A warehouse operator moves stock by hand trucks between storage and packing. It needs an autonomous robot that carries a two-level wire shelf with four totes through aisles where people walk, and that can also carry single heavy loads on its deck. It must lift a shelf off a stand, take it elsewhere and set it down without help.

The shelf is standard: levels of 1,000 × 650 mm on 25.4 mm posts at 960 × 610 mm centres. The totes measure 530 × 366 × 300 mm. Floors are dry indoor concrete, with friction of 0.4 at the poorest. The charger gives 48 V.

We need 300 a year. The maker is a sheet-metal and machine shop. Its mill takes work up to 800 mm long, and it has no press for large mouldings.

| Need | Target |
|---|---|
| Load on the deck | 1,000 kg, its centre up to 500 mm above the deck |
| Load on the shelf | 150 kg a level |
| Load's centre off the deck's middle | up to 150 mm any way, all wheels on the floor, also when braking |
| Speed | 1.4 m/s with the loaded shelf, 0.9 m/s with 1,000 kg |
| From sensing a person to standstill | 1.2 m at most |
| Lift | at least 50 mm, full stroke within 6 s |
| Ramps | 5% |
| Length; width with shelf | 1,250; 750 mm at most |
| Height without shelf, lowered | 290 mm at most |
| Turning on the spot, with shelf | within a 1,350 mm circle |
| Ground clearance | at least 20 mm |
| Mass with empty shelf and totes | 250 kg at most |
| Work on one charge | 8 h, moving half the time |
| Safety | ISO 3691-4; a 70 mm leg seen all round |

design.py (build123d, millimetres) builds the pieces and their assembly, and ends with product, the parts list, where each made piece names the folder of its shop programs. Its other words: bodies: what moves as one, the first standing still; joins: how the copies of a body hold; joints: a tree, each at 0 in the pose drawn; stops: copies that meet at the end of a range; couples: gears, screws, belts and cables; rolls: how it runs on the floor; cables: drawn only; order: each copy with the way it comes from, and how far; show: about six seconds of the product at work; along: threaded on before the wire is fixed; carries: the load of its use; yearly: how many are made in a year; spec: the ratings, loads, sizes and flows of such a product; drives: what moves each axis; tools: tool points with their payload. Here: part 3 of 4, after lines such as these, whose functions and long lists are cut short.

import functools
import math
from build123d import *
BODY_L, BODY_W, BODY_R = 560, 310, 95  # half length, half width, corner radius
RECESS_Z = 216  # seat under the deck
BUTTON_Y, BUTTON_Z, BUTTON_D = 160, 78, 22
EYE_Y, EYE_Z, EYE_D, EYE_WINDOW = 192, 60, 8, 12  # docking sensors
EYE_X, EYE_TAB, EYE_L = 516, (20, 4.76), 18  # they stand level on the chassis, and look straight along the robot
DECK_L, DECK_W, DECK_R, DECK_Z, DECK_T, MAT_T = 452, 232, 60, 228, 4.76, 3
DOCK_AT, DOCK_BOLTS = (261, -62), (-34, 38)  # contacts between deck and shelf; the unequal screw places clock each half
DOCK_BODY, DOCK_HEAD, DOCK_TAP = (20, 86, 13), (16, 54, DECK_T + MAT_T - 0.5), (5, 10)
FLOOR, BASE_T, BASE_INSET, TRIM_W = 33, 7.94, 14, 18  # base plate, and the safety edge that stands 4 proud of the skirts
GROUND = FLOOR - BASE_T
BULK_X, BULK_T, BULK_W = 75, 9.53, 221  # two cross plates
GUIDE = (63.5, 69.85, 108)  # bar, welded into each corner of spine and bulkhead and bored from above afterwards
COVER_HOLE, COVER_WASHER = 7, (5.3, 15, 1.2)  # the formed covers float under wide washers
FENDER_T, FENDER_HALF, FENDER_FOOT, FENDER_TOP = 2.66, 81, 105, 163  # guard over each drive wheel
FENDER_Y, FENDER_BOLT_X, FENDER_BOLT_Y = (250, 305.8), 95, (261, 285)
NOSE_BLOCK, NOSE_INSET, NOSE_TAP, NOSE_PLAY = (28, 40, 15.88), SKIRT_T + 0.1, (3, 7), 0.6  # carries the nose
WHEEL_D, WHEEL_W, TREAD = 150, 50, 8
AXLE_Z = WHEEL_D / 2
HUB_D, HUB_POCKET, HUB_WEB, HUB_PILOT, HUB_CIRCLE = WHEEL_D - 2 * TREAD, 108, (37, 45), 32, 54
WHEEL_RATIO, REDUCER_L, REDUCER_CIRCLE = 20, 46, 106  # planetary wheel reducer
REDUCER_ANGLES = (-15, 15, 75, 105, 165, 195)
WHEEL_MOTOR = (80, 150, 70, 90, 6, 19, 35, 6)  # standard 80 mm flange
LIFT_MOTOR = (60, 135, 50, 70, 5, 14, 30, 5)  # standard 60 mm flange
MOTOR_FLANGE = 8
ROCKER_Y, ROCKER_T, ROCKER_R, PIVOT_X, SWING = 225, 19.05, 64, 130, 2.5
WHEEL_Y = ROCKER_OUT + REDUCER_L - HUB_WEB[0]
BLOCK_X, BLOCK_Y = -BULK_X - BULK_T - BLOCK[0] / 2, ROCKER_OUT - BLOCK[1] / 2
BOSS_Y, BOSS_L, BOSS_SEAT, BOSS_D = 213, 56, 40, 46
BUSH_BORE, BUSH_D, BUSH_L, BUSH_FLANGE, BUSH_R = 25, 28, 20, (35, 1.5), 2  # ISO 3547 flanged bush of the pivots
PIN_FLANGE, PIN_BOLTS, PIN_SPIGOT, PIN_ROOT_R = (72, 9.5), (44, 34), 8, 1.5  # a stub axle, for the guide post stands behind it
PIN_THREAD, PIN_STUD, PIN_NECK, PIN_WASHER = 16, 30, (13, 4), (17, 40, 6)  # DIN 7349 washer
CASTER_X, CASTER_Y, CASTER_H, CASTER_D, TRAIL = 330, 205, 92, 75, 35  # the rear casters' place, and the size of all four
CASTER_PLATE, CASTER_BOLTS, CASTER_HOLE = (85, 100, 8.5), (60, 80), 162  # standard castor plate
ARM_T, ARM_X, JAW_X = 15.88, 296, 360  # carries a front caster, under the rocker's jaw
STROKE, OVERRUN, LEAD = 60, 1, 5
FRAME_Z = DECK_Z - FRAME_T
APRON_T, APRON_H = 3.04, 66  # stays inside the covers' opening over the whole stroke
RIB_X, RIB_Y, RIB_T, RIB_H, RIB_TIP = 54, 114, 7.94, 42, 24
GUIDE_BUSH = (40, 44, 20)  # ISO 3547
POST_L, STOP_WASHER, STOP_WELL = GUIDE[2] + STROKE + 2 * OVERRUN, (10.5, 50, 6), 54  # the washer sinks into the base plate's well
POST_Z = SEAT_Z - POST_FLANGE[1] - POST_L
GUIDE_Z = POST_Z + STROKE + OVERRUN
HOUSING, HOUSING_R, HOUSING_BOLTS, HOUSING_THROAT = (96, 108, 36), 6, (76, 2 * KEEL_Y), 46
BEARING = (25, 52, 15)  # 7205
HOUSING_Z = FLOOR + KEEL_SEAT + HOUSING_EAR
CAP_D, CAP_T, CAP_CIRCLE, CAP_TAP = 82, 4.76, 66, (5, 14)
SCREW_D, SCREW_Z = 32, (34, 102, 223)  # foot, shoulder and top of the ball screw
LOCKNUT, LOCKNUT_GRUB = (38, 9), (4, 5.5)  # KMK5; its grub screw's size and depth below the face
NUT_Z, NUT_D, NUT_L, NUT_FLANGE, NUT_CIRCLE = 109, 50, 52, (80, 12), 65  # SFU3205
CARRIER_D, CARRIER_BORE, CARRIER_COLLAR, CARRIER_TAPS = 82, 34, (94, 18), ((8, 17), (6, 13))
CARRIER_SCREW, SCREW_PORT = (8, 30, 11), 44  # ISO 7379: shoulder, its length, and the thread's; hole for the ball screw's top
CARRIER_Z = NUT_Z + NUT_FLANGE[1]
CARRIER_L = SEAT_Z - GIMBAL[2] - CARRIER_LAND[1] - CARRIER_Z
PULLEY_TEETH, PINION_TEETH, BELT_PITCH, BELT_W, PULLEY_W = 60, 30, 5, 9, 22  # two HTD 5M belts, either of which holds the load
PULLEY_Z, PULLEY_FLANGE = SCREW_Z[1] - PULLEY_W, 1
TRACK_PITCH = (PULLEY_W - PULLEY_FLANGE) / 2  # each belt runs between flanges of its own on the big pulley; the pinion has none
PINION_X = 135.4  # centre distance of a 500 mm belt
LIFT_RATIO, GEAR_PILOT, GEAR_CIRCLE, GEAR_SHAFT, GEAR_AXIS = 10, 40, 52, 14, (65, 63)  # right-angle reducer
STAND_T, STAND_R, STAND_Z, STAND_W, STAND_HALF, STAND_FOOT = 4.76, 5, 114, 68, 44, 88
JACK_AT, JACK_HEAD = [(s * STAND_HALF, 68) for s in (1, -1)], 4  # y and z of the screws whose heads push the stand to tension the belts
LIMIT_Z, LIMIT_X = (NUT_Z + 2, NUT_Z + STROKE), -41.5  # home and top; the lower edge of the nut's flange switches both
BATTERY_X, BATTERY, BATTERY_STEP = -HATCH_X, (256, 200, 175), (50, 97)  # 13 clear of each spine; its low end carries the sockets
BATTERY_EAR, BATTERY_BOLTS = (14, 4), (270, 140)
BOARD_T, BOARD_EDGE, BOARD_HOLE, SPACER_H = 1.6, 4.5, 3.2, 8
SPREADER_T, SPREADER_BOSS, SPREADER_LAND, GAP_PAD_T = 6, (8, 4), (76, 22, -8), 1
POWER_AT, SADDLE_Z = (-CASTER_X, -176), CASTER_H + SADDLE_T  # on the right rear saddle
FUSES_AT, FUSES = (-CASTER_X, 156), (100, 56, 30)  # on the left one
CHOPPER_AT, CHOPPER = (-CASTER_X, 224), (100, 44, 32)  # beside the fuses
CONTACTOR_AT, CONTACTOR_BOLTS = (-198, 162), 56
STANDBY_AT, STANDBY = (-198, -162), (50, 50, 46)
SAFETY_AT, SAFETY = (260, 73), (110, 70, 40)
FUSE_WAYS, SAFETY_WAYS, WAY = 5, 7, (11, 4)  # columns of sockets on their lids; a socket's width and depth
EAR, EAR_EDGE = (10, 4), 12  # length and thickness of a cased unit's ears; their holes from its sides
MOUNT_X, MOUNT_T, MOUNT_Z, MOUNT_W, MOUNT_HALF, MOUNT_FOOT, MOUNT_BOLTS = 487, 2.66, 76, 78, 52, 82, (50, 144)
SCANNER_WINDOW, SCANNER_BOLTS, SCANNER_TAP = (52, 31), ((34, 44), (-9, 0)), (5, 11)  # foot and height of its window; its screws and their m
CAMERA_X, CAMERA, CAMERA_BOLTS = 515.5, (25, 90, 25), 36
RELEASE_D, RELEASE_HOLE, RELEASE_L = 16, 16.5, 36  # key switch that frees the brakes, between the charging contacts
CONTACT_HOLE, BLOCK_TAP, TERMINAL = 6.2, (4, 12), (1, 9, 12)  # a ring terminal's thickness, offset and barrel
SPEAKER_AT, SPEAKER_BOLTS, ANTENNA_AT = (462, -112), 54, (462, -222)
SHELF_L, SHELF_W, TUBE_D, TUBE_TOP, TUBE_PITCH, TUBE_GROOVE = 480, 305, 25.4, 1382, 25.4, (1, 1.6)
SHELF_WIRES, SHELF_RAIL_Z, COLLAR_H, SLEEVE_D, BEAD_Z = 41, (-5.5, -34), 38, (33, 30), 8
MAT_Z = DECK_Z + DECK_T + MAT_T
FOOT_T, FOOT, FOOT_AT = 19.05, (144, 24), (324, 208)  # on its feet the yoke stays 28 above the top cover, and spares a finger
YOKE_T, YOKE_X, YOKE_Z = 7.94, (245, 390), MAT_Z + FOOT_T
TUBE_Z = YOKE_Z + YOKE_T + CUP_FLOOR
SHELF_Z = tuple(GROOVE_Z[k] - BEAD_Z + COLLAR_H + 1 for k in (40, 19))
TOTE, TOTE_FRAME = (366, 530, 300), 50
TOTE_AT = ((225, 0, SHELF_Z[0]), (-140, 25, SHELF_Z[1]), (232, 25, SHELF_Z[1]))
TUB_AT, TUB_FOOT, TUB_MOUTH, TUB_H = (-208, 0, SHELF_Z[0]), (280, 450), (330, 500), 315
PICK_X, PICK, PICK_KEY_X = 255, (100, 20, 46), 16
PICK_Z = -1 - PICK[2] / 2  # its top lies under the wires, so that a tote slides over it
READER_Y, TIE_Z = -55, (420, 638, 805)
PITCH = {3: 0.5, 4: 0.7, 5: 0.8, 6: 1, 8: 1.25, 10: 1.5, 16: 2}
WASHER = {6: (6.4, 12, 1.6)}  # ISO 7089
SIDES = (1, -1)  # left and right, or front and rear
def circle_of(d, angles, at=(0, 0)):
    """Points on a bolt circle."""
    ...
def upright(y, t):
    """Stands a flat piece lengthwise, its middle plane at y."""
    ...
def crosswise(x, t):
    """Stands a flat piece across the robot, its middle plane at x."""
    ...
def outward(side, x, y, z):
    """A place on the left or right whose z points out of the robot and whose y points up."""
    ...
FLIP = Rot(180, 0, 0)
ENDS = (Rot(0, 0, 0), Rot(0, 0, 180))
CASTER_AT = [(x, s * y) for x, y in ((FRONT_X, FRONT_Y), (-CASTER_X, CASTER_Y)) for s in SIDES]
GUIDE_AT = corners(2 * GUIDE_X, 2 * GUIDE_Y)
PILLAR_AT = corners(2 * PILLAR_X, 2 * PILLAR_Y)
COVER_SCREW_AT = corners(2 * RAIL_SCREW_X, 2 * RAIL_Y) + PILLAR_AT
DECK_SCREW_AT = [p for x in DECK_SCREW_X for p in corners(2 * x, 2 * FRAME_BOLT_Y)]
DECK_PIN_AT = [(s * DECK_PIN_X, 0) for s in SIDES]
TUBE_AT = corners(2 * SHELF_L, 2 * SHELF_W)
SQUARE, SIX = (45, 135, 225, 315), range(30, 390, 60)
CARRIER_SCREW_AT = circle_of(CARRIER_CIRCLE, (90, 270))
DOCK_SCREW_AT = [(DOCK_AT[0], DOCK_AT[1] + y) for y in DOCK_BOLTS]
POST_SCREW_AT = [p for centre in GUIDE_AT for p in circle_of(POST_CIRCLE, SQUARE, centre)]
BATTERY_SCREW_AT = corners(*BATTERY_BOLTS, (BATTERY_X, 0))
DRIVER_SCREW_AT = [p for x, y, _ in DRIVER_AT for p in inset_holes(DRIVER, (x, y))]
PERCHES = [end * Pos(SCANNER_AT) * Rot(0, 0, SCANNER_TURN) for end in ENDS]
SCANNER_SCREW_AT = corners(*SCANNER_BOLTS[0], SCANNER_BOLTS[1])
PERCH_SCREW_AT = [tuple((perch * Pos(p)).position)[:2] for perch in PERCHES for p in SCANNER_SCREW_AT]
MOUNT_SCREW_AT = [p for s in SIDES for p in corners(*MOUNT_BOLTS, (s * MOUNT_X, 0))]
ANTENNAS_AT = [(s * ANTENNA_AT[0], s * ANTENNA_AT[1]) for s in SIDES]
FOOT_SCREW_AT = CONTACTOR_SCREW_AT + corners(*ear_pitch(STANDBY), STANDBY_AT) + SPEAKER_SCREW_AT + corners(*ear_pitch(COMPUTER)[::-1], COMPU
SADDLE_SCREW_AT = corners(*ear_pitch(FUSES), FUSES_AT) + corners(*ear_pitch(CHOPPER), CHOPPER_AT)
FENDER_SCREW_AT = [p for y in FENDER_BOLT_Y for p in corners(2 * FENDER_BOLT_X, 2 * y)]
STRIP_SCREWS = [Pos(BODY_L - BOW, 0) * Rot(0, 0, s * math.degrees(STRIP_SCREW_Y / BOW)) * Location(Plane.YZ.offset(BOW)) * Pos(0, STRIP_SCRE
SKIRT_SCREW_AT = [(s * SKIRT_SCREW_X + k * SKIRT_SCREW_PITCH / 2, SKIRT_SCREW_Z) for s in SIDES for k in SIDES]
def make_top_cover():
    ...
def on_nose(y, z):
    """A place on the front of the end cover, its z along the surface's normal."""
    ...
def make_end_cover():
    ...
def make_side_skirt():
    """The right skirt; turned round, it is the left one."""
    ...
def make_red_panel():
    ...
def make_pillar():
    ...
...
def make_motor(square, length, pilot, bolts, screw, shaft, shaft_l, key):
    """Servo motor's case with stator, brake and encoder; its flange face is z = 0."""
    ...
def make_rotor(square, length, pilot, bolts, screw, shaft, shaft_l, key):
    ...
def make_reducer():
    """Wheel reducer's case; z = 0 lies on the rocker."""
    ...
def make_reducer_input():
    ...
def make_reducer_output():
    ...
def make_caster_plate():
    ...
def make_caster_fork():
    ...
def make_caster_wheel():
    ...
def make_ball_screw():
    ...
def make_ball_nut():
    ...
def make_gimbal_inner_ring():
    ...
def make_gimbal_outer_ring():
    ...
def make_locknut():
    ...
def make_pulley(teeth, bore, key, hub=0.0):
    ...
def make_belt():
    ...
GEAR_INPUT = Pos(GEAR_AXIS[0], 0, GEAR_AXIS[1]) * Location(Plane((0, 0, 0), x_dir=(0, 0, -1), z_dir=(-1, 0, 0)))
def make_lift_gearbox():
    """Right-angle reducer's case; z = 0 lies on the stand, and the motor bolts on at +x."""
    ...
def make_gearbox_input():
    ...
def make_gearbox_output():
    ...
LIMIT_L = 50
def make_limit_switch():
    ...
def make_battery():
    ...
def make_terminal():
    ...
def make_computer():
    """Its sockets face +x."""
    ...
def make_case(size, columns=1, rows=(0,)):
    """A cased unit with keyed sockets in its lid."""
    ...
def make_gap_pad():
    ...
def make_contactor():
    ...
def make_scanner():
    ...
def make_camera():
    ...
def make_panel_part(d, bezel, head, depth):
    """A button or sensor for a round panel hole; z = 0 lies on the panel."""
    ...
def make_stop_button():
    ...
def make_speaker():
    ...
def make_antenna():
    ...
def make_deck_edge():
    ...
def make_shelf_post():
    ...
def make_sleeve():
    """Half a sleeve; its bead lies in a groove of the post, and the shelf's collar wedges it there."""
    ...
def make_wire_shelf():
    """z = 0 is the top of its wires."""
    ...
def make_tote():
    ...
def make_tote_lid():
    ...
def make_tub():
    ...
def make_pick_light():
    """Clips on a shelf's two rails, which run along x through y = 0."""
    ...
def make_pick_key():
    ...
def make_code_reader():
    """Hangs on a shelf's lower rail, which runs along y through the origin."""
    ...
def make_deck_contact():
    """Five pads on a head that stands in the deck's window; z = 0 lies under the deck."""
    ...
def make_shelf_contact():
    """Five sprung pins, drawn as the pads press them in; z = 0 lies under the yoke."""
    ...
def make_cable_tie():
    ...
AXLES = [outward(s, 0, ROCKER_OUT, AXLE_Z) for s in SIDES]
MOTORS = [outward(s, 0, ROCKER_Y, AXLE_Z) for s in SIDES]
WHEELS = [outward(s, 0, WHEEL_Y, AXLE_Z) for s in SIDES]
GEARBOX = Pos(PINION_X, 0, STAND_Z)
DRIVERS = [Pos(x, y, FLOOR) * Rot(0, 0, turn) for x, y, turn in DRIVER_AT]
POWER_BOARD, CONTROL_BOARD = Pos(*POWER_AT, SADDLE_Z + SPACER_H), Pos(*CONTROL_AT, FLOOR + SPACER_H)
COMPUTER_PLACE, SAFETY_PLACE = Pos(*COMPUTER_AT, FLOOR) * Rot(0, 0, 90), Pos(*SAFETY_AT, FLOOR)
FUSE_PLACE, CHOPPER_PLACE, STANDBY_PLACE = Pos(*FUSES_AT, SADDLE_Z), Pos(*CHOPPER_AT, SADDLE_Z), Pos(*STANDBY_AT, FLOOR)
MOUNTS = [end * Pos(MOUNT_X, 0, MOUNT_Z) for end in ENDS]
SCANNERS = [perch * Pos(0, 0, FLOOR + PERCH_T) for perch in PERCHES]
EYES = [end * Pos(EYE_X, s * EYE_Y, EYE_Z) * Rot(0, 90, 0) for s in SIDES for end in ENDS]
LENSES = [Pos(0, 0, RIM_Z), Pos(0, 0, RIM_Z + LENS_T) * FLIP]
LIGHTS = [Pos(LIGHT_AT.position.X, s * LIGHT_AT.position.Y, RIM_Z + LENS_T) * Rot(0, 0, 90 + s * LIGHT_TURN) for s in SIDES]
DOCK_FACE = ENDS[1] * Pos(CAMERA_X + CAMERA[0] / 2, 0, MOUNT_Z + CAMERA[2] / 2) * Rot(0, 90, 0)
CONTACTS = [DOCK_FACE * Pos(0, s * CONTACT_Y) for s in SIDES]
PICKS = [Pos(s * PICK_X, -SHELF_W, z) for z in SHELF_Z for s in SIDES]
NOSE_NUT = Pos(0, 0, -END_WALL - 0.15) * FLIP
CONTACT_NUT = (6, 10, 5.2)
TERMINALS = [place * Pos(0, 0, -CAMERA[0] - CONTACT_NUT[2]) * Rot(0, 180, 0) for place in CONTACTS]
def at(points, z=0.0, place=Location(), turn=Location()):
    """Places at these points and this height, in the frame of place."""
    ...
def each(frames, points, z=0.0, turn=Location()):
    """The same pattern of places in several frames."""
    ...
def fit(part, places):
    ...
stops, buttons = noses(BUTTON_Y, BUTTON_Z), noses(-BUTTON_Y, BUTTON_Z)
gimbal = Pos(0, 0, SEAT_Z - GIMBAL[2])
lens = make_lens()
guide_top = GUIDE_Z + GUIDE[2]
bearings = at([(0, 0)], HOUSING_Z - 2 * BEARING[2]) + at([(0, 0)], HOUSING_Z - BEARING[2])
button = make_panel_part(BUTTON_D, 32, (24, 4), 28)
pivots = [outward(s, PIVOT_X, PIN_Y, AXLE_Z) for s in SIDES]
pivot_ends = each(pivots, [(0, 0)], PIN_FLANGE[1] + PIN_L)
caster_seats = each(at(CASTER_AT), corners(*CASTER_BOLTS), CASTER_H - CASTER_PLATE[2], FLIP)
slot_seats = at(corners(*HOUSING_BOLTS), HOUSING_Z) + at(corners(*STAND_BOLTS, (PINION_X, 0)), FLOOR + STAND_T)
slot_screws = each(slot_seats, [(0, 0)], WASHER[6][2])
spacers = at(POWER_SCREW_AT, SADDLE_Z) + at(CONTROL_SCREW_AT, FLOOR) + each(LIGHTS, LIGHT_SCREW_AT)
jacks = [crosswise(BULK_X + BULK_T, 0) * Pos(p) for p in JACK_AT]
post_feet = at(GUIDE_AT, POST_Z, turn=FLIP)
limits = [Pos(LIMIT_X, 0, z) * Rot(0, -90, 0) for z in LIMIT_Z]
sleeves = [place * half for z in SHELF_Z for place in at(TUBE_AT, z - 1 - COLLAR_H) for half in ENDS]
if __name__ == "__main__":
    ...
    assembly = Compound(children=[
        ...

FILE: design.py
        *fit(make_stop_block(), at([(BLOCK_X, s * BLOCK_Y) for s in SIDES], FLOOR)),  # Stop block
        *fit(make_rocker(), [upright(s * (ROCKER_Y + ROCKER_T / 2), ROCKER_T) for s in SIDES]),  # Rocker
        *fit(make_caster_arm(), [Pos(*CASTER_AT[0], CASTER_H), Pos(*CASTER_AT[1], CASTER_H + ARM_T) * FLIP]),  # Caster arm
        *fit(make_pivot_boss(), [outward(s, PIVOT_X, BOSS_Y, AXLE_Z) for s in SIDES]),  # Pivot boss
        *fit(make_bush(BUSH_BORE, BUSH_D, BUSH_L, BUSH_FLANGE), [outward(s, PIVOT_X, BOSS_Y, AXLE_Z) * end for s in SIDES for end in (FLIP, Pos(0, 0, BOSS_L))]),  # Pivot bush
        *fit(make_pivot_pin(), pivots),  # Pivot pin
        *fit(make_cap_screw(8, 20), each(pivots, PIN_SCREW_AT, PIN_FLANGE[1])),  # Pivot screw
        *fit(make_ring(*PIN_WASHER), pivot_ends),  # Pivot washer
        *fit(make_nut(PIN_THREAD, 24, 14.8, 4.8), each(pivot_ends, [(0, 0)], PIN_WASHER[2])),  # Pivot nut
        *fit(make_wheel_guard(), each(ENDS, [(0, sum(FENDER_Y) / 2)], FLOOR, Rot(0, 0, 90))),  # Wheel guard
        *fit(make_cap_screw(6, 10), at(FENDER_SCREW_AT, FLOOR + FENDER_T)),  # Guard screw
        *fit(make_motor(*WHEEL_MOTOR), MOTORS),  # Wheel motor
        *fit(make_rotor(*WHEEL_MOTOR), MOTORS),  # Wheel rotor
        *fit(make_cap_screw(6, 20), each(MOTORS, circle_of(WHEEL_MOTOR[3], SQUARE), -MOTOR_FLANGE, FLIP)),  # Wheel motor screw
        *fit(make_reducer(), AXLES),  # Wheel reducer
        *fit(make_reducer_input(), AXLES),  # Reducer input
        *fit(make_reducer_output(), AXLES),  # Reducer output
        *fit(make_cap_screw(6, 25), each(MOTORS, circle_of(REDUCER_CIRCLE, REDUCER_ANGLES), 0, FLIP)),  # Reducer screw
        *fit(make_wheel_hub(), WHEELS),  # Wheel hub
        *fit(make_tyre(), WHEELS),  # Tyre
        *fit(make_button_screw(8, 20), each(WHEELS, HUB_HOLES, HUB_WEB[1])),  # Wheel screw
        *fit(make_caster_plate(), at(CASTER_AT)),  # Caster plate
        *fit(make_caster_fork(), at(CASTER_AT)),  # Caster fork
        *fit(make_caster_wheel(), at(CASTER_AT, CASTER_D / 2, Pos(-TRAIL, 0, 0), Rot(90, 0, 0))),  # Caster wheel
        *fit(make_button_screw(8, 20), caster_seats[:8]),  # Front caster screw
        *fit(make_button_screw(8, 16), caster_seats[8:]),  # Rear caster screw
        Pos(0, 0, HOUSING_Z - HOUSING[2]) * make_bearing_housing(),  # Bearing housing-1
        *fit(make_ring(*WASHER[6]), slot_seats),  # Washer
        *fit(make_button_screw(6, 25), slot_screws[:4]),  # Housing screw
        *fit(make_ring(35.2, *BEARING[1:]), bearings),  # Bearing outer ring
        *fit(make_ring(BEARING[0], 35, BEARING[2]), bearings),  # Bearing inner ring
        Pos(0, 0, HOUSING_Z) * make_bearing_cap(),  # Bearing cap-1
        *fit(make_sunk_screw(5, 16), at(CAP_SCREW_AT, HOUSING_Z + CAP_T)),  # Cap screw
        Location() * make_ball_screw(),  # Ball screw-1
        Pos(0, 0, NUT_Z) * make_ball_nut(),  # Ball nut-1
        bearings[0] * make_locknut(),  # Locknut-1
        Pos(0, 0, PULLEY_Z) * make_pulley(PULLEY_TEETH, BEARING[0], 8, PULLEY_Z - HOUSING_Z),  # Screw pulley-1
        Pos(PINION_X, 0, PULLEY_Z) * make_pulley(PINION_TEETH, GEAR_SHAFT, 5),  # Pinion-1
        Pos(PINION_X, 0, PULLEY_Z) * FLIP * make_ring(5.3, 20, 1.5),  # Pinion washer-1
        Pos(PINION_X, 0, PULLEY_Z - 1.5) * FLIP * make_cap_screw(5, 12),  # Pinion screw-1
        *fit(make_belt(), [Pos(0, 0, PULLEY_Z + (PULLEY_W - BELT_W + s * TRACK_PITCH) / 2) for s in SIDES[::-1]]),  # Belt
        *fit(make_nut(6, 10, 3), jacks),  # Jack nut
        *fit(make_hex_screw(6, 25, 10, JACK_HEAD), each(jacks, [(0, 0)], PINION_X - STAND_W / 2 - JACK_HEAD - BULK_X - BULK_T)),  # Jack screw
        Pos(PINION_X, 0, FLOOR) * make_motor_stand(),  # Motor stand-1
        *fit(make_cap_screw(6, 14), slot_screws[4:]),  # Stand screw
        GEARBOX * make_lift_gearbox(),  # Lift gearbox-1
        GEARBOX * GEAR_INPUT * make_gearbox_input(),  # Gearbox input-1
        GEARBOX * make_gearbox_output(),  # Gearbox output-1
        *fit(make_cap_screw(5, 12), at(GEAR_SCREW_AT, -STAND_T, GEARBOX, FLIP)),  # Gearbox screw
        GEARBOX * GEAR_INPUT * make_motor(*LIFT_MOTOR),  # Lift motor-1
        GEARBOX * GEAR_INPUT * make_rotor(*LIFT_MOTOR),  # Lift rotor-1
        *fit(make_cap_screw(5, 16), at(circle_of(LIFT_MOTOR[3], SQUARE), -MOTOR_FLANGE, GEARBOX * GEAR_INPUT, FLIP)),  # Lift motor screw
        *fit(make_limit_switch(), limits),  # Limit switch
        *fit(make_nut(8, 13, 4), each(limits, [(0, 0)], BULK_X + BULK_T + LIMIT_X)),  # Switch nut
        Pos(0, 0, CARRIER_Z) * make_nut_carrier(),  # Nut carrier-1
        gimbal * make_gimbal_inner_ring(),  # Gimbal inner ring-1
        gimbal * make_gimbal_outer_ring(),  # Gimbal outer ring-1
        *fit(make_button_screw(8, 25), at(NUT_SCREW_AT, NUT_Z, turn=FLIP)),  # Nut screw
        *fit(make_guide_block(), at(GUIDE_AT, GUIDE_Z + GUIDE[2] / 2)),  # Guide block
        *fit(make_bush(*GUIDE_BUSH), at(GUIDE_AT, guide_top) + at(GUIDE_AT, GUIDE_Z, turn=FLIP)),  # Guide bush
        *fit(make_guide_post(), at(GUIDE_AT, POST_Z)),  # Guide post
        *fit(make_ring(*STOP_WASHER), post_feet),  # Stop washer
        *fit(make_button_screw(10, 20), each(post_feet, [(0, 0)], STOP_WASHER[2])),  # Stop screw
        Pos(0, 0, FRAME_Z) * make_lift_plate(),  # Lift plate-1
        *fit(make_frame_apron(), each(ENDS, [(0, 0)], FRAME_Z - APRON_H)),  # Frame apron
        *fit(make_long_rib(), [Pos(0, 0, FRAME_Z) * upright(s * RIB_Y, RIB_T) for s in SIDES]),  # Long rib
        *fit(make_cross_rib(), [Pos(0, 0, FRAME_Z) * crosswise(s * RIB_X, RIB_T) for s in SIDES]),  # Cross rib
        *fit(make_shoulder_screw(CARRIER_TAPS[1][0], *CARRIER_SCREW), at(CARRIER_SCREW_AT, CARRIER_Z + CARRIER_L)),  # Carrier screw
        *fit(make_button_screw(8, 20), at(POST_SCREW_AT, DECK_Z)),  # Post screw
        Pos(0, 0, DECK_Z) * make_deck(),  # Deck-1
        Pos(0, 0, DECK_Z + DECK_T) * make_deck_mat(),  # Deck mat-1
        *fit(make_sunk_screw(5, 12), at(DECK_SCREW_AT + DOCK_SCREW_AT, DECK_Z + DECK_T)),  # Deck screw
        Pos(0, 0, DECK_Z) * make_deck_edge(),  # Deck edge-1
        Pos(*DOCK_AT, DECK_Z) * make_deck_contact(),  # Deck contact-1
        *fit(make_deck_pin(), at(DECK_PIN_AT, DECK_Z + DECK_T)),  # Deck pin
        *fit(make_button_screw(8, 16), at(DECK_PIN_AT, DECK_Z, turn=FLIP)),  # Deck pin screw
        Pos(BATTERY_X, 0, FLOOR) * make_battery(),  # Battery-1
        *fit(make_cap_screw(6, 12), at(BATTERY_SCREW_AT, FLOOR + BATTERY_EAR[1])),  # Battery screw
        *fit(make_heat_spreader(), DRIVERS),  # Heat spreader
        *fit(make_gap_pad(), each(DRIVERS, [(0, SPREADER_LAND[2])], SPREADER_H - GAP_PAD_T)),  # Gap pad
        *fit(make_driver_board(), each(DRIVERS, [(0, 0)], SPREADER_H)),  # Driver board
        *fit(make_cap_screw(3, 16), at(DRIVER_SCREW_AT, FLOOR + SPREADER_H + BOARD_T)),  # Driver screw
        POWER_BOARD * make_power_board(),  # Power board-1
        CONTROL_BOARD * make_control_board(),  # Control board-1
        *fit(make_light_board(), each(LIGHTS, [(0, 0)], SPACER_H + BOARD_T, FLIP)),  # Light board
        *fit(make_spacer(3, 5.5, SPACER_H), spacers),  # Board spacer
        *fit(make_cap_screw(3, 6), each(spacers, [(0, 0)], SPACER_H + BOARD_T)),  # Board screw
        Pos(*CONTACTOR_AT, FLOOR) * make_contactor(),  # Contactor-1
        Pos(*SPEAKER_AT, FLOOR) * make_speaker(),  # Speaker-1
        COMPUTER_PLACE * make_computer(),  # Computer-1
        SAFETY_PLACE * make_case(SAFETY, SAFETY_WAYS, SIDES),  # Safety controller-1
        STANDBY_PLACE * make_case(STANDBY),  # Standby pack-1
        FUSE_PLACE * make_case(FUSES, FUSE_WAYS, SIDES),  # Fuse block-1
        CHOPPER_PLACE * make_case(CHOPPER),  # Brake chopper-1
        *fit(make_cap_screw(4, 10), at(FOOT_SCREW_AT, FLOOR + EAR[1]) + at(SADDLE_SCREW_AT, SADDLE_Z + EAR[1])),  # Foot screw
        *fit(make_antenna(), at(ANTENNAS_AT, FLOOR)),  # Antenna
        *fit(make_sensor_mount(), each(MOUNTS, [(0, 0)], FLOOR - MOUNT_Z)),  # Sensor mount
        *fit(make_scanner_bracket(), each(PERCHES, [(0, 0)], FLOOR)),  # Scanner bracket
        *fit(make_cap_screw(5, 8), at(MOUNT_SCREW_AT, FLOOR + MOUNT_T)),  # Mount screw
        *fit(make_scanner(), SCANNERS),  # Scanner
        *fit(make_sunk_screw(SCANNER_TAP[0], 35), at(PERCH_SCREW_AT, GROUND, turn=FLIP)),  # Scanner screw
        Pos(CAMERA_X, 0, MOUNT_Z) * make_camera(),  # Depth camera-1
        Pos(-CAMERA_X, 0, MOUNT_Z) * make_charging_block(),  # Charging block-1
        *fit(make_charging_contact(), CONTACTS),  # Charging contact
        *fit(make_nut(*CONTACT_NUT), each(CONTACTS, [(0, 0)], -CAMERA[0], FLIP)),  # Contact nut
        *fit(make_terminal(), TERMINALS),  # Ring terminal
        *fit(make_nut(*CONTACT_NUT[:2], 3), each(TERMINALS, [(0, 0)], TERMINAL[0])),  # Terminal nut
        DOCK_FACE * make_panel_part(RELEASE_D, 19, (12, 2.8), RELEASE_L),  # Release switch-1
        DOCK_FACE * Pos(0, 0, -CAMERA[0]) * FLIP * make_nut(RELEASE_D, 19, 4),  # Release nut-1
        *fit(make_cap_screw(4, 12), each(MOUNTS, CAMERA_SCREW_AT, -MOUNT_T, FLIP)),  # Sensor screw
        *fit(make_pillar(), at(PILLAR_AT, FLOOR)),  # Cover pillar
        *fit(make_sunk_screw(5, 16), at(PILLAR_AT, GROUND, turn=FLIP)),  # Pillar screw
        *fit(make_end_cover(), ENDS),  # End cover
        *fit(make_stop_button(), stops),  # Stop button
        buttons[0] * button,  # Reset button-1
        buttons[1] * button,  # Power button-1
        *fit(make_nut(BUTTON_D, 26, 4), [place * NOSE_NUT for place in stops + buttons]),  # Button nut
        *fit(make_panel_part(EYE_D, 11, (7, 3), EYE_L), EYES),  # Docking sensor
        *fit(make_nut(EYE_D, 10, 3), each(EYES, [(0, 0)], -EYE_TAB[1], FLIP)),  # Sensor nut
        *fit(make_side_skirt(), ENDS),  # Side skirt
        *fit(make_button_screw(6, 8), [outward(s, x, BODY_W, z) for s in SIDES[::-1] for x, z in SKIRT_SCREW_AT]),  # Skirt screw
        *fit(make_button_screw(NOSE_TAP[0], 6), [end * place for end in ENDS for place in STRIP_SCREWS]),  # Strip screw
        *fit(make_red_panel(), ENDS),  # Red panel
        Location() * make_top_cover(),  # Top cover-1
        *fit(make_ring(*COVER_WASHER), at(COVER_SCREW_AT, RECESS_Z)),  # Cover washer
        *fit(make_button_screw(5, 16), at(COVER_SCREW_AT, RECESS_Z + COVER_WASHER[2])),  # Cover screw
        LENSES[0] * lens,  # Left lens-1
        LENSES[1] * lens,  # Right lens-1
        *fit(make_shelf_yoke(), each(ENDS, [(0, 0)], YOKE_Z)),  # Shelf yoke
        *fit(make_yoke_foot(), each(ENDS, [(FOOT_AT[0], s * FOOT_AT[1]) for s in SIDES], MAT_Z)),  # Yoke foot
        Pos(0, 0, MAT_Z) * make_yoke_tongue(),  # Yoke tongue-1
        Pos(*DOCK_AT, YOKE_Z) * make_shelf_contact(),  # Shelf contact-1

        *fit(make_cap_screw(DOCK_TAP[0], 16), at(DOCK_SCREW_AT, YOKE_Z + YOKE_T)),  # Contact screw
        *fit(make_post_cup(), at(TUBE_AT, YOKE_Z + YOKE_T)),  # Post cup
        *fit(make_shelf_post(), at(TUBE_AT, TUBE_Z)),  # Shelf post
        *fit(make_cap_screw(10, 35), at(TUBE_AT, YOKE_Z, turn=FLIP)),  # Cup screw
        *fit(make_sleeve(), sleeves),  # Taper sleeve
        *fit(make_wire_shelf(), [Pos(0, 0, z) for z in SHELF_Z]),  # Wire shelf
        *fit(make_tote(), [Pos(p) for p in TOTE_AT]),  # Tote
        *fit(make_tote_lid(), [Pos(p) * Pos(0, 0, TOTE[2] - TOTE_FRAME) for p in TOTE_AT]),  # Tote lid
        Pos(TUB_AT) * make_tub(),  # Open tub-1
        *fit(make_pick_light(), PICKS),  # Pick light
        *fit(make_pick_key(), [place * outward(-1, PICK_KEY_X, PICK[1] + 2, PICK_Z) for place in PICKS]),  # Pick key
        Pos(SHELF_L, READER_Y, SHELF_Z[1] + SHELF_RAIL_Z[1]) * make_code_reader(),  # Code reader-1
        *fit(make_cable_tie(), [Pos(-SHELF_L, -SHELF_W, z) for z in TIE_Z]),  # Cable tie
    ])


# ================================================================ product
def some(name, *numbers):
    return [f"{name}-{n}" for n in numbers]


def run(name, count, block=1):
    """The block-th run of count copies of a piece."""
    return some(name, *range((block - 1) * count + 1, block * count + 1))


def made(folder, material, finish, **more):
    return {"folder": folder, "material": material, "finish": finish, **more}


def unit(name, material, finish, grams, **more):
    return {"bought": name, "material": material, "finish": finish, "grams": grams, **more}


def threads(d, places, depth, male=False, pitch=None):
    """Threads that run down from these places."""
    return [{"male": male, "d": d, "pitch": pitch or PITCH[d], "from": tuple(p.position), "to": tuple((p * Pos(0, 0, -depth)).position)} for p in places]


STEEL, FRAME_STEEL, ALU, BLACK, WHITE = "mild steel S235", "structural steel S355", "aluminium 6061-T6", "#1c1d21 paint", "#f4f4f2 paint"
WHEEL_SERVO = "servo motor 48 V 750 W 2.39 Nm 3000 rpm (4000 at most), 24 V brake, 17-bit encoder with a safe track"
LIFT_SERVO = "servo motor 48 V 400 W 1.27 Nm 3000 rpm, 24 V brake, 17-bit encoder"
WHEEL_GEAR = "planetary wheel reducer 20:1, 100 Nm, 6 kN radial, sealed, flange cut flat 53 below its axis"
LIFT_GEAR = "right-angle planetary gearbox 10:1, 60 frame"
BALL_SCREW = "ball screw SFU3205 with wipers and long-life grease, machined end"
CASTER = "twin-wheel swivel castor 75 mm, 35 trail, 500 kg, plate 100 x 85"
ANGULAR = "angular contact ball bearing 7205 B 2RS"
SPHERICAL = "angular contact spherical plain bearing ISO 12240-2 40 x 68 x 19, PTFE-lined, maintenance-free"
DOCK_THREADS = threads(DOCK_TAP[0], at([(0, y) for y in DOCK_BOLTS]), DOCK_TAP[1])
TOTE_BOX = "folding tote 530 x 366 x 300 with lid"
PICK_UNIT = "pick light 24 V 1 W with key and rail clip"
ORIGIN = [Location()]
# Screws go in with medium thread locker.
FASTENERS = {
    "Wheel motor screw": "ISO4762 M6x20", "Reducer screw": "ISO4762 M6x25", "Wheel screw": "ISO7380 M8x20",
    "Front caster screw": "ISO7380 M8x20", "Rear caster screw": "ISO7380 M8x16", "Pivot screw": "ISO4762 M8x20", "Pivot nut": "ISO7040 M16",
    "Washer": "ISO7089 M6", "Housing screw": "ISO7380 M6x25", "Cap screw": "ISO10642 M5x16", "Pinion screw": "ISO4762 M5x12", "Stand screw": "ISO4762 M6x14",
    "Gearbox screw": "ISO4762 M5x12", "Lift motor screw": "ISO4762 M5x16", "Switch nut": "ISO4035 M8x1", "Nut screw": "ISO7380 M8x25",
    "Scanner screw": "ISO10642 M5x35", "Contact screw": "ISO4762 M5x16", "Stop screw": "ISO7380 M10x20 with thread lock", "Deck screw": "ISO10642 M5x12",
    "Deck pin screw": "ISO7380 M8x16", "Battery screw": "ISO4762 M6x12", "Driver screw": "ISO4762 M3x16", "Board screw": "ISO4762 M3x6",
    "Guard screw": "ISO4762 M6x10", "Strip screw": "ISO7380 M3x6", "Foot screw": "ISO4762 M4x10", "Terminal nut": "ISO4035 M6",
    "Mount screw": "ISO4762 M5x8", "Contact nut": "ISO4032 M6", "Sensor screw": "ISO4762 M4x12", "Pillar screw": "ISO10642 M5x16",
    "Cover screw": "ISO7380 M5x16", "Cup screw": "ISO4762 M10x35", "Post screw": "ISO7380 M8x20", "Jack screw": "ISO4017 M6x25", "Jack nut": "ISO4035 M6",
}
PIECES = {
    "Base plate": made("base_plate", FRAME_STEEL, BLACK),
    "Spine": made("spine", FRAME_STEEL, BLACK),
    "Bulkhead": made("bulkhead", FRAME_STEEL, BLACK),
    "Keel": made("keel", FRAME_STEEL, BLACK),
    "Pivot lug": made("pivot_lug", FRAME_STEEL, BLACK),
    "Caster saddle": made("caster_saddle", STEEL, BLACK),
    "Skirt bracket": made("skirt_bracket", STEEL, BLACK),
    "Wheel guard": made("wheel_guard", STEEL, BLACK),
    "Nose block": made("nose_block", STEEL, BLACK),
    "Sensor tab": made("sensor_tab", STEEL, BLACK),
    "Stop block": made("stop_block", FRAME_STEEL, BLACK),
    "Cover rail": made("cover_rail", STEEL, BLACK),
    "Stop pad": made("stop_pad", "rubber NR", "black rubber"),
    "Rocker": made("rocker", FRAME_STEEL, "zinc steel"),
    "Caster arm": made("caster_arm", STEEL, "zinc steel"),
    "Pivot boss": made("pivot_boss", FRAME_STEEL, "zinc steel"),
    "Pivot pin": made("pivot_pin", "steel C45", "chrome"),
    "Wheel hub": made("wheel_hub", ALU, "aluminium"),
    "Tyre": made("tyre", "TPU", "#3a3b3e rubber"),
    "Bearing housing": made("bearing_housing", ALU, "aluminium"),
    "Bearing cap": made("bearing_cap", STEEL, "zinc steel"),
    "Nut carrier": made("nut_carrier", ALU, "aluminium"),
    "Motor stand": made("motor_stand", STEEL, "zinc steel"),
    "Guide block": made("guide_block", FRAME_STEEL, BLACK),
    "Guide post": made("guide_post", "steel C45", "chrome"),
    "Lift plate": made("lift_plate", FRAME_STEEL, BLACK),
    "Frame apron": made("frame_apron", STEEL, BLACK),
    "Long rib": made("long_rib", STEEL, BLACK),
    "Cross rib": made("cross_rib", STEEL, BLACK),
    "Deck": made("deck", STEEL, BLACK),
    "Deck mat": made("deck_mat", "rubber EPDM", "#26272a rubber"),
    "Deck pin": made("deck_pin", "stainless steel 303", "stainless steel"),
    "Heat spreader": made("heat_spreader", ALU, "aluminium"),
    "Driver board": made("driver_board", "FR4", "green plastic"),
    "Power board": made("power_board", "FR4", "green plastic"),
    "Control board": made("control_board", "FR4", "green plastic"),
    "Light board": made("light_board", "FR4", "white plastic"),
    "Sensor mount": made("sensor_mount", STEEL, BLACK),
    "Scanner bracket": made("scanner_bracket", ALU, "aluminium"),
    "Charging block": made("charging_block", "acetal (POM)", "black plastic"),
    "Charging contact": made("charging_contact", "brass C360", "nickel"),
    "Cover pillar": made("cover_pillar", ALU, "aluminium"),
    "End cover": made("end_cover", "ABS", "#25262b plastic"),
    "Top cover": made("top_cover", "ABS", "#f6f6f4 plastic"),
    "Side skirt": made("side_skirt", "aluminium 5052-H32", WHITE),
    "Red panel": made("red_panel", "PC", "#b3182b plastic"),
    "Left lens": made("lens", "acrylic", "#f2f5fa plastic"),
    "Right lens": made("lens", "acrylic", "#5d9cff plastic"),
    "Shelf yoke": made("shelf_yoke", FRAME_STEEL, "zinc steel"),
    "Yoke foot": made("yoke_foot", STEEL, "zinc steel"),
    "Yoke tongue": made("yoke_tongue", STEEL, "zinc steel"),
    "Post cup": made("post_cup", ALU, "aluminium"),
    **{name: {"bought": size} for name, size in FASTENERS.items()},
    "Skirt screw": {"bought": "ISO7380 M6x8", "finish": "blackened steel"},
    "Carrier screw": unit("shoulder screw ISO 7379 8 x 30, M6", "steel", "blackened steel", 19, threads=threads(CARRIER_TAPS[1][0], ORIGIN, CARRIER_SCREW[2], True)),
    "Pivot washer": unit("thick washer DIN 7349 17 x 40 x 6", "steel", "zinc steel", 48),
    "Cover washer": unit("wide washer 5.3 x 15 x 1.2", "steel", "zinc steel", 1.5),
    "Stop washer": unit("thick wide washer 10.5 x 50 x 6", "steel", "zinc steel", 88),
    "Pivot bush": unit("flanged wrapped bush ISO 3547 25 x 28 x 21.5, PTFE-lined, maintenance-free", "steel", "tin", 25),
    "Guide bush": unit("wrapped bush ISO 3547 40 x 44 x 20, PTFE-lined, maintenance-free", "steel", "tin", 40),
    "Ring terminal": unit("flag ring terminal M6 for 2.5 mm2", "copper", "tin", 2),
    "Edge guard": unit("EPDM U-section edge strip for 9.5 plate, by the metre", "rubber EPDM", "black rubber", 4),
    "Grommet": unit("EPDM grommet for a 32 hole in 9.5 plate", "rubber EPDM", "black rubber", 3),
    "Edge trim": unit("pressure-sensitive safety edge 18 x 8, EPDM, 24 V, with end resistor, made to length", "rubber EPDM", "black rubber", 200),
    "Deck edge": unit("pressure-sensitive safety edge 10 x 8, EPDM, 24 V, with end resistor, made to length", "rubber EPDM", "black rubber", 200),
    "Gap pad": unit("self-adhesive thermal gap pad 1.25 mm, pressed to 1", "acrylic", "#7f9cc0 rubber", 4),
    "Wheel motor": unit(WHEEL_SERVO, "aluminium", "black paint", 2600),
    "Wheel rotor": unit(WHEEL_SERVO, "steel", "steel", 800),
    "Wheel reducer": unit(WHEEL_GEAR, "steel", "blackened steel", 1900, threads=threads(6, at(circle_of(REDUCER_CIRCLE, REDUCER_ANGLES), turn=FLIP), 8)),
    "Reducer input": unit(WHEEL_GEAR, "steel", "steel", 200),
    "Reducer output": unit(WHEEL_GEAR, "steel", "steel", 650, threads=threads(8, at(HUB_HOLES, REDUCER_L), 16)),
    "Caster plate": unit(CASTER, "steel", "zinc steel", 550),
    "Caster fork": unit(CASTER, "steel", "zinc steel", 500),
    "Caster wheel": unit(CASTER, "polyurethane", "#55565a rubber", 600),
    "Bearing outer ring": unit(ANGULAR, "steel", "steel", 85),
    "Bearing inner ring": unit(ANGULAR, "steel", "steel", 45),
    "Ball screw": unit(BALL_SCREW, "hardened steel", "steel", 950, threads=threads(BEARING[0], at([(0, 0)], SCREW_Z[0], turn=FLIP), 11, True, 1.5)),
    "Ball nut": unit(BALL_SCREW, "hardened steel", "steel", 600),
    "Gimbal inner ring": unit(SPHERICAL, "hardened steel", "steel", 180),
    "Gimbal outer ring": unit(SPHERICAL, "hardened steel", "blackened steel", 140),
    "Locknut": unit("self-locking locknut KMK5 M25x1.5", "steel", "blackened steel", 25, threads=threads(BEARING[0], ORIGIN, LOCKNUT[1], pitch=1.5)),
    "Screw pulley": unit("two-track timing pulley HTD 5M, 60 teeth, keyed bore 25", "aluminium", "aluminium", 360),
    "Pinion": unit("timing pulley HTD 5M without flanges, 30 teeth, 22 wide, keyed bore 14", "aluminium", "aluminium", 85),
    "Pinion washer": unit("mudguard washer 5.3 x 20", "steel", "zinc steel", 3),
    "Belt": unit("timing belt HTD 500-5M-9, high-torque", "rubber CR", "black rubber", 18),
    "Lift gearbox": unit(LIFT_GEAR, "aluminium", "aluminium", 1400, threads=threads(5, at(GEAR_SCREW_AT, turn=FLIP) + at(circle_of(LIFT_MOTOR[3], SQUARE), 0, GEAR_INPUT, FLIP), 12)),
    "Gearbox input": unit(LIFT_GEAR, "steel", "steel", 180),
    "Gearbox output": unit(LIFT_GEAR, "steel", "steel", 200, threads=threads(5, at([(0, 0)], PULLEY_Z - STAND_Z, turn=FLIP), 13)),
    "Lift motor": unit(LIFT_SERVO, "aluminium", "black paint", 1400),
    "Lift rotor": unit(LIFT_SERVO, "steel", "steel", 400),
    "Limit switch": unit("inductive proximity sensor M8x1, 24 V, 2 mm on all metals", "stainless steel", "stainless steel", 20, threads=threads(8, [FLIP], LIMIT_L, True, 1)),
    "Battery": unit("LiFePO4 battery 48 V 30 Ah 100 A with BMS protection, thermistors, switch input and CAN", "steel", "#2f4f86 paint", 16000),
    "Contactor": unit("contactor 48 V 100 A with mirror contact, coil 24 V 4 W", "plastic", "black plastic", 190),
    "Fuse block": unit("covered fuse block 58 V 150 A with negative bar, fuses of 100, 40, 40, 40, 20, 15 and 3 A", "plastic", "black plastic", 300),
    "Brake chopper": unit("shunt regulator 57 V 38 A peak with its resistor, 25 W mean", "aluminium", "aluminium", 350),
    "Standby pack": unit("NiMH pack 24 V 0.8 Ah with fuse and trickle charger", "plastic", "black plastic", 290),
    "Speaker": unit("speaker 8 ohm 3 W", "plastic", "black plastic", 50),
    "Antenna": unit("dual-band Wi-Fi antenna, M6 stud", "plastic", "black plastic", 30, threads=threads(6, ORIGIN, 6, True)),
    "Board spacer": unit("hexagon spacer M3 x 8, male-female", "brass", "brass", 2, threads=threads(3, ORIGIN, 6, True) + threads(3, at([(0, 0)], SPACER_H), 6.5)),
    "Computer": unit("fanless navigation computer 12 V 25 W with Ethernet and Wi-Fi", "aluminium", "dark grey paint", 750),
    "Safety controller": unit("two-channel safety controller 24 V 5 W with speed monitoring, an NC standstill relay and Ethernet, outputs 2 A", "plastic", "#e8c417 plastic", 300),
    "Scanner": unit("safety laser scanner PL d, 80 x 80 x 95, 270 deg, 24 V 6 W, switched fields, Ethernet", "plastic", "black plastic", 800, threads=threads(SCANNER_TAP[0], at(SCANNER_SCREW_AT, turn=FLIP), SCANNER_TAP[1])),
    "Depth camera": unit("depth camera 5 V 2 W, USB", "aluminium", "dark grey paint", 75, threads=threads(4, at(circle_of(CAMERA_BOLTS, (90, 270)), turn=FLIP), 11)),
    "Stop button": unit("emergency stop button 22 mm, 3 NC, 24 V 3 A", "plastic", "#d5202a plastic", 35, threads=threads(BUTTON_D, ORIGIN, 12, True, 1)),
    "Reset button": unit("push button 22 mm, 1 NO, 24 V 3 A", "plastic", "#34353a plastic", 25, threads=threads(BUTTON_D, ORIGIN, 12, True, 1)),
    "Power button": unit("latching push button 22 mm, 1 NO, 60 V 1 A", "plastic", "#34353a plastic", 25, threads=threads(BUTTON_D, ORIGIN, 12, True, 1)),
    "Release switch": unit("spring-return key switch 16 mm, 2 NO, 24 V 3 A", "stainless steel", "stainless steel", 30, threads=threads(RELEASE_D, ORIGIN, RELEASE_L - 4, True, 1)),
    "Release nut": unit("panel nut M16x1", "brass", "nickel", 4, threads=threads(RELEASE_D, [FLIP], 4, pitch=1)),
    "Button nut": unit("panel nut M22x1", "brass", "nickel", 6, threads=threads(BUTTON_D, [FLIP], 4, pitch=1)),
    "Docking sensor": unit("infrared docking sensor M8x0.75, 5 V", "stainless steel", "stainless steel", 8, threads=threads(EYE_D, ORIGIN, 12, True, 0.75)),
    "Sensor nut": unit("panel nut M8x0.75", "brass", "nickel", 1, threads=threads(EYE_D, [FLIP], 3, pitch=0.75)),
    "Shelf post": unit("wire-shelving post 25.4 x 1113, wall 1.5, grooved, M10 foot insert", "steel", "chrome", 1030, threads=threads(10, [FLIP], 30)),
    "Taper sleeve": unit("half of a split taper sleeve clip for 25.4 posts", "ABS", "light grey plastic", 5),
    "Wire shelf": unit("wire shelf 1000 x 650, 150 kg", "steel", "chrome", 4200),
    "Tote": unit(TOTE_BOX, "PP", "#dcdde6 plastic", 1500, prop=True),
    "Tote lid": unit(TOTE_BOX, "PP", "#3b3f3a plastic", 900, prop=True),
    "Open tub": unit("nesting tub 530 x 360 x 315", "PP", "#deddd8 plastic", 1400, prop=True),
    "Pick light": unit(PICK_UNIT, "ABS", "black plastic", 70),
    "Pick key": unit(PICK_UNIT, "PC", "white plastic", 5),
    "Code reader": unit("code reader 24 V 2 W with rail clip", "ABS", "black plastic", 40),
    "Deck contact": unit("five-pole contact target on a keyed flange, pitch 10, 24 V 2 A", "PA6", "black plastic", 38, threads=DOCK_THREADS),
    "Shelf contact": unit("five-pole sprung contact block on a keyed flange, pitch 10, 24 V 2 A", "PA6", "black plastic", 32, threads=DOCK_THREADS),
    "Cable tie": unit("cable tie 8 mm", "PA6", "black plastic", 2),
}

# Sides are numbered left 1, right 2; casters and guides front left, front right, rear left, rear right.
SIDE_NAMES = ((1, 1, "left"), (2, -1, "right"))
CASTER_NAMES = ("front left", "front right", "rear left", "rear right")
GIMBAL_RINGS = ["Gimbal inner ring-1", "Gimbal outer ring-1"]
BODIES = {
    "chassis": ["Base plate-1"],
    "deck": [
        "Ball nut-1", "Nut carrier-1", *run("Nut screw", 6), *GIMBAL_RINGS, *run("Guide post", 4), *run("Stop washer", 4), *run("Stop screw", 4), "Lift plate-1", *run("Frame apron", 2),
        *run("Long rib", 2), *run("Cross rib", 2), *run("Carrier screw", 2), *run("Post screw", 16),
        "Deck-1", "Deck mat-1", "Deck edge-1", "Deck contact-1", *run("Deck screw", 10), *run("Deck pin", 2), *run("Deck pin screw", 2),
    ],
    "shelf": [
        *run("Shelf yoke", 2), *run("Yoke foot", 4), "Yoke tongue-1", "Shelf contact-1", *run("Contact screw", 2),
        *run("Post cup", 4), *run("Shelf post", 4), *run("Cup screw", 4), *run("Taper sleeve", 16), *run("Wire shelf", 2),
        *run("Tote", 3), *run("Tote lid", 3), "Open tub-1", *run("Pick light", 4), *run("Pick key", 4), "Code reader-1", *run("Cable tie", 3),
    ],
    "lift screw": ["Ball screw-1", "Locknut-1", "Screw pulley-1", *run("Bearing inner ring", 2)],
    "lift pinion": ["Gearbox output-1", "Pinion-1", "Pinion washer-1", "Pinion screw-1"],
    "lift rotor": ["Lift rotor-1", "Gearbox input-1"],
}


def hinge(name, on, point, axis, **more):
    return {"name": name, "type": "hinge", "on": on, "moves": name, "at": point, "axis": axis, **more}


X, Y, Z = (1, 0, 0), (0, 1, 0), (0, 0, 1)
BACK, BELOW = (-1, 0, 0), (0, 0, -1)
JOINTS = [
    {"name": "lift", "type": "slide", "on": "chassis", "moves": "deck", "at": (0, 0, NUT_Z), "axis": Z, "range": [-OVERRUN, STROKE + OVERRUN]},
    {"name": "shelf", "type": "slide", "on": "deck", "moves": "shelf", "at": (*DECK_PIN_AT[0], MAT_Z), "axis": Z, "range": [0, STROKE / 2], "loose": True},
    hinge("lift screw", "chassis", (0, 0, HOUSING_Z - BEARING[2]), BELOW),
    hinge("lift pinion", "chassis", (PINION_X, 0, STAND_Z), BELOW),
    hinge("lift rotor", "chassis", (PINION_X + GEAR_AXIS[0], 0, STAND_Z + GEAR_AXIS[1]), X),
]
STOPS = [
    {"joint": "lift", "at": -OVERRUN, "between": ["Guide post-1", "Guide block-1"]},
    {"joint": "lift", "at": STROKE + OVERRUN, "between": ["Stop washer-1", "Guide block-1"]},
]
COUPLES = [
    {"follows": "lift screw", "drive": "lift", "ratio": 360 / LEAD, "between": ["Ball screw-1", "Ball nut-1"], "unit": True},
    {"follows": "lift pinion", "drive": "lift screw", "between": ["Pinion-1", "Screw pulley-1"], "belt": "Belt-1"},
    {"follows": "lift rotor", "drive": "lift pinion", "ratio": LIFT_RATIO, "between": ["Gearbox input-1", "Gearbox output-1"], "unit": True},
]
# Lift: 1.27 N m x 20 x 0.75 on a 5 mm lead would be 24 kN, but the driver limits the current to what the belts bear.
# The full load is 10.5 kN, 13.8 at 150 off centre, and 3,000 rpm is 12.5 mm/s. Held, it pulls 160 N on the belts, which bear 300 each.
DRIVES = [{"joint": "lift", "by": ["Lift motor-1", "Lift rotor-1"], "rated": 18000, "peak": 19800, "speed": 12.5, "brake": True}]
for n, s, side in SIDE_NAMES:
    BODIES[f"{side} rocker"] = [
        *(f"{name}-{n}" for name in ("Rocker", "Caster arm", "Pivot boss", "Wheel motor", "Wheel reducer", "Caster plate")),
        *run("Pivot bush", 2, n), *run("Wheel motor screw", 4, n), *run("Reducer screw", 6, n), *run("Front caster screw", 4, n),
    ]
    BODIES[f"{side} wheel"] = [f"Reducer output-{n}", f"Wheel hub-{n}", f"Tyre-{n}", *run("Wheel screw", 6, n)]
    BODIES[f"{side} rotor"] = [f"Wheel rotor-{n}", f"Reducer input-{n}"]
    JOINTS += [
        hinge(f"{side} rocker", "chassis", (PIVOT_X, s * (BOSS_Y + BOSS_L / 2), AXLE_Z), Y, range=[-SWING, SWING], holds_by="load"),
        hinge(f"{side} wheel", f"{side} rocker", (0, s * (WHEEL_Y + WHEEL_W / 2), AXLE_Z), Y),
        hinge(f"{side} rotor", f"{side} rocker", (0, s * ROCKER_Y, AXLE_Z), Y),
    ]
    STOPS += [{"joint": f"{side} rocker", "at": way * SWING, "between": [f"Rocker-{n}", f"{stop}-{n}"]} for way, stop in zip(SIDES, ("Stop pad", "Stop block"))]
    COUPLES.append({"follows": f"{side} rotor", "drive": f"{side} wheel", "ratio": WHEEL_RATIO, "between": [f"Reducer input-{n}", f"Reducer output-{n}"], "unit": True})
    # Wheel: 2.39 N m x 20 x 0.9 is 43 N m up to 1.18 m/s, and 750 W from there to 1.57 m/s at 4,000 rpm; the peak is twice the rated current.
    DRIVES.append({"joint": f"{side} wheel", "by": [f"Wheel motor-{n}", f"Wheel rotor-{n}"], "rated": 43, "peak": 86, "speed": 1200, "brake": True})
for n, (name, (x, y)) in enumerate(zip(CASTER_NAMES, CASTER_AT), 1):
    BODIES[f"{name} swivel"], BODIES[f"{name} caster"] = [f"Caster fork-{n}"], [f"Caster wheel-{n}"]
    JOINTS += [
        hinge(f"{name} swivel", ("left rocker", "right rocker", "chassis", "chassis")[n - 1], (x, y, CASTER_H - CASTER_PLATE[2]), Z),
        hinge(f"{name} caster", f"{name} swivel", (x - TRAIL, y, CASTER_D / 2), Y),
    ]


def joined(how, first, *others):
    return [[first, other, how] for other in others]


# Welds are MIG fillets of 5 mm leg, and of 3 at the sensor tabs. The machined lift core goes on the base plate by stitches,
# 30 in every 100, too little heat to bend a box 140 deep; beside the caster holes they are laid from inside. The stop blocks are welded all round.
JOINS = [
    *joined("weld", "Base plate-1", *run("Spine", 2), *run("Bulkhead", 2), *run("Pivot lug", 2), *run("Caster saddle", 2), *run("Skirt bracket", 4), *run("Nose block", 2)),
    *joined("weld", "Base plate-1", *run("Sensor tab", 4), *run("Stop block", 2)),
    *joined("weld", "Bulkhead-1", *run("Spine", 2), *run("Pivot lug", 2), *run("Cover rail", 2)),
    *(join for keel in run("Keel", 2) for join in joined("weld", keel, "Base plate-1", *run("Bulkhead", 2))),
    *joined("weld", "Bulkhead-2", *run("Spine", 2), *run("Cover rail", 2), *run("Stop block", 2)),
    *joined("weld", "Lift plate-1", *run("Frame apron", 2), *run("Long rib", 2), *run("Cross rib", 2)),
    *joined("weld", "Frame apron-1", "Frame apron-2"),  # butt welds through the wall, so that each end of the frame is one beam
    *joined("press", "Nut carrier-1", "Gimbal inner ring-1"),
    *joined("glue", "Base plate-1", *run("Stop pad", 2), *run("Edge trim", 2)),
    *joined("glue", "Top cover-1", "Left lens-1", "Right lens-1"),
    *joined("glue", "Deck-1", "Deck mat-1", "Deck edge-1"),
    *([f"Heat spreader-{n}", f"Gap pad-{n}", "glue"] for n in (1, 2, 3)),
    *joined("rests", "Tote-1", "Wire shelf-1"), *joined("rests", "Open tub-1", "Wire shelf-1"),
    *joined("rests", "Tote-2", "Wire shelf-2"), *joined("rests", "Tote-3", "Wire shelf-2"),
    *joined("clamp", "Code reader-1", "Wire shelf-2"),
    *(join for tie in run("Cable tie", 3) for join in joined("tie", tie, "Shelf post-4")),
]
for n in (1, 2):
    JOINS += [
        *joined("weld", f"Spine-{n}", f"Caster saddle-{n}", *some("Guide block", n, n + 2)),
        *joined("weld", f"Bulkhead-{n}", *run("Guide block", 2, n)),
        *joined("weld", f"Shelf yoke-{n}", *run("Yoke foot", 2, n), "Yoke tongue-1"),
        *joined("weld", f"Pivot lug-{n}", f"Guide block-{n}"),
        *joined("weld", f"Rocker-{n}", f"Caster arm-{n}", f"Pivot boss-{n}"),
        *joined("weld", f"Long rib-{n}", *run("Cross rib", 2), f"Frame apron-{3 - n}"),
        *joined("weld", f"Frame apron-{n}", *run("Cross rib", 2)),
        *joined("press", f"Pivot boss-{n}", *run("Pivot bush", 2, n)),
        *joined("overmould", f"Tyre-{n}", f"Wheel hub-{n}"),
        *joined("glue", f"Bulkhead-{n}", *run("Edge guard", 2, n)),
        *joined("glue", f"Side skirt-{n}", f"Red panel-{n}"),
        *(join for light in run("Pick light", 2, n) for join in joined("clamp", light, f"Wire shelf-{n}")),
    ]
for n in range(1, 5):
    JOINS += joined("press", f"Guide block-{n}", *some("Guide bush", n, n + 4))
    for level in (1, 2):
        for half in run("Taper sleeve", 2, n + 4 * (level - 1)):  # the shelf's weight wedges them, with no screw
            JOINS += joined("clamp", half, f"Shelf post-{n}", f"Wire shelf-{level}")


def put(copies, way=None, travel=60, **more):
    step = {"put": [copies] if isinstance(copies, str) else copies, **more}
    return {**step, "from": way, "travel": travel} if way else step


def group(name, *steps):
    return {"group": name, "steps": list(steps)}


def normal(place):
    return tuple(place.z_axis.direction)


DRIVER_WAYS = ((0, 120, 0), (0, -120, 0), (0, 0, 200))  # the wheels' drivers come in from the sides
ORDER = [
    group(
        "lift core", put(run("Spine", 2)), put(run("Bulkhead", 2), Z, 200), put(run("Keel", 2), Z, 200), put(run("Guide block", 4), Z, 120),
        put("Pivot lug-1", Y), put("Pivot lug-2", (0, -1, 0)),
    ),
    put("Base plate-1"), put("@lift core", Z), put(run("Sensor tab", 4), Z), put("Stop block-1", Y, 140), put("Stop block-2", (0, -1, 0), 140),
    put(run("Caster saddle", 2), Z, 200), put(run("Skirt bracket", 4), Z, 100), put(run("Nose block", 2), Z), put(run("Cover rail", 2), Z),
    put(run("Edge guard", 4), in_place="wound"),  # pushed on along the window's edge
    put(run("Grommet", 2), Y, 30), put(run("Grommet", 2, 2), (0, -1, 0), 30),
    put(run("Stop pad", 2), Z, 100), put("Edge trim-1", X, 500), put("Edge trim-2", BACK, 500),
]
for n, (x, y) in enumerate(GUIDE_AT, 1):  # the lower bush is drawn in by a bolt through the bore
    beside_block = [(math.copysign(62, x), 0, 0), (0, 0, 200)]
    ORDER += [
        put(f"Guide bush-{n + 4}", path=[(0, 0, -24), *beside_block]), put(f"Guide bush-{n}", Z),
        put(f"Guide post-{n}", Z, 200), put(f"Stop washer-{n}", BELOW), put(f"Stop screw-{n}", BELOW),
    ]
ORDER += [put(["Contactor-1", "Standby pack-1"], Z, 200), put(run("Foot screw", 6), Z)]
for n, s, side in SIDE_NAMES:
    out, inward = (0, s, 0), (0, -s, 0)
    ORDER += [
        group(f"{side} wheel", put(f"Wheel hub-{n}"), put(f"Tyre-{n}", in_place="poured")),  # injection-moulded round the hub
        group(
            f"{side} drive", put(f"Rocker-{n}"), put(f"Caster arm-{n}", BELOW), put(f"Pivot boss-{n}", out),
            put(f"Pivot bush-{2 * n - 1}", inward), put(f"Pivot bush-{2 * n}", out),
            put([f"Wheel reducer-{n}", f"Reducer input-{n}", f"Reducer output-{n}"], out), put(run("Reducer screw", 6, n), inward),
            put([f"Wheel motor-{n}", f"Wheel rotor-{n}"], inward), put(run("Wheel motor screw", 4, n), inward, 160),
            put(f"@{side} wheel", out), put(run("Wheel screw", 6, n), out),
        ),
        put(f"Pivot pin-{n}", out, 120), put(run("Pivot screw", 4, n), out, 120),
        put(f"@{side} drive", out, 260), put(f"Pivot washer-{n}", out), put(f"Pivot nut-{n}", out),
    ]
for n in range(1, 5):
    ORDER += [put([f"Caster plate-{n}", f"Caster fork-{n}", f"Caster wheel-{n}"], BELOW, 100), put(run("Front caster screw" if n < 3 else "Rear caster screw", 4, 2 - n % 2), BELOW, 100)]
ORDER += [
    put(run("Wheel guard", 2), Z, 150), put(run("Guard screw", 8), Z),
    group(
        "screw bearing", put("Bearing housing-1"), put(["Bearing outer ring-1", "Bearing inner ring-1"], Z), put(["Bearing outer ring-2", "Bearing inner ring-2"], Z),
        put("Bearing cap-1", Z), put(run("Cap screw", 4), Z),
    ),
    group(
        "jack", put(["Ball screw-1", "Ball nut-1"]), put("Nut carrier-1", Z, 120), put(run("Nut screw", 6), BELOW, 90), put(GIMBAL_RINGS, Z),
        put("Screw pulley-1", BELOW, 80), put("@screw bearing", BELOW), put("Locknut-1", BELOW, 30),
    ),
    put("@jack", Z, 220), put(run("Washer", 4), Z), put(run("Housing screw", 4), Z, 160),
    put(run("Limit switch", 2), BACK), put(run("Switch nut", 2), BACK, 20),
    *(step for n in (1, 2) for step in (group(f"jack screw {n}", put(f"Jack screw-{n}"), put(f"Jack nut-{n}", BACK, 20)), put(f"@jack screw {n}", X, 30))),
    *(put(f"{name}-{n}", path=[(0, 0, 20), way]) for name in ("Heat spreader", "Gap pad", "Driver board") for n, way in enumerate(DRIVER_WAYS, 1)),
    *(put(screw, path=[(0, 0, 36), way]) for n, way in enumerate(DRIVER_WAYS, 1) for screw in run("Driver screw", 4, n)),
    put(run("Board spacer", 8), Z), put(["Power board-1", "Control board-1"], Z, 200), put(run("Board screw", 8), Z),
    put(["Speaker-1", "Computer-1", "Safety controller-1", "Fuse block-1", "Brake chopper-1"], Z, 200), put(run("Foot screw", 24)[6:], Z), put(run("Antenna", 2), Z),
    group(
        "lift drive", put("Motor stand-1"), put(["Lift gearbox-1", "Gearbox input-1", "Gearbox output-1"], Z), put(run("Gearbox screw", 4), BELOW, 90),
        put("Pinion-1", BELOW), put("Pinion washer-1", BELOW), put("Pinion screw-1", BELOW), put(["Lift motor-1", "Lift rotor-1"], X), put(run("Lift motor screw", 4), X, 140),
    ),
    put(run("Belt", 2), in_place="threaded"),  # slack over the big pulley; with the jack screws run back, the pinion drops into them 8 short of its place
    put("@lift drive", Z, 200),
    put(run("Washer", 4, 2), Z), put(run("Stand screw", 4), Z),
    put("Battery-1", Z, 200), put(run("Battery screw", 4), Z),
    group("front sensors", put("Sensor mount-1"), put("Depth camera-1", Z), put(run("Sensor screw", 2), BELOW)),
    group(
        "rear sensors", put("Charging block-1"), put(run("Charging contact", 2), BACK), put(run("Contact nut", 2), X, 20),
        put(run("Ring terminal", 2), X, 20), put(run("Terminal nut", 2), X, 20), put("Release switch-1", BACK), put("Release nut-1", X, 20),
        put("Sensor mount-2", BELOW), put(run("Sensor screw", 2, 2), BELOW),
    ),
    put(["@front sensors", "@rear sensors"], Z, 100), put(run("Mount screw", 8), Z),
    put(run("Scanner bracket", 2), Z, 100), put(run("Scanner", 2), Z, 100), put(run("Scanner screw", 8), BELOW),
    *(step for n, eye in enumerate(EYES, 1) for step in (put(f"Docking sensor-{n}", normal(eye)), put(f"Sensor nut-{n}", normal(eye * FLIP), 18))),
    put(run("Cover pillar", 4), Z), put(run("Pillar screw", 4), BELOW),
    group("lift frame", put("Lift plate-1"), put(run("Cross rib", 2), BELOW), put(run("Long rib", 2), BELOW), put("Frame apron-1", BELOW), put("Frame apron-2", BELOW)),
    put("@lift frame", Z, 100), put(run("Carrier screw", 2), Z), put(run("Post screw", 16), Z),
]
for n, end in enumerate(ENDS, 1):
    fittings = [
        (f"Stop button-{n}", f"Button nut-{n}", BUTTON_Y, BUTTON_Z), (("Reset button-1", "Power button-1")[n - 1], f"Button nut-{n + 2}", -BUTTON_Y, BUTTON_Z),
    ]
    steps = [step for part, nut, y, z in fittings for step in (put(part, normal(end * on_nose(y, z))), put(nut, normal(end * on_nose(y, z) * FLIP), 40))]
    ORDER += [group(f"end {n}", put(f"End cover-{n}"), *steps), put(f"@end {n}", Z, 220)]
for n, s in ((1, -1), (2, 1)):
    ORDER += [
        group(f"skirt {n}", put(f"Side skirt-{n}"), put(f"Red panel-{n}", Z)),
        put(f"@skirt {n}", (0, s, 0), 320), put(run("Skirt screw", 4, n), (0, s, 0)),
    ]
ORDER += [put(f"Strip screw-{n}", normal(ENDS[n > 2] * STRIP_SCREWS[1 - n % 2]), 20) for n in range(1, 5)]
for n, lens_name in enumerate(("Left lens-1", "Right lens-1"), 1):
    ORDER.append(group(f"light {n}", put(lens_name), put(run("Board spacer", 2, 4 + n), Z), put(f"Light board-{n}", Z), put(run("Board screw", 2, 4 + n), Z)))
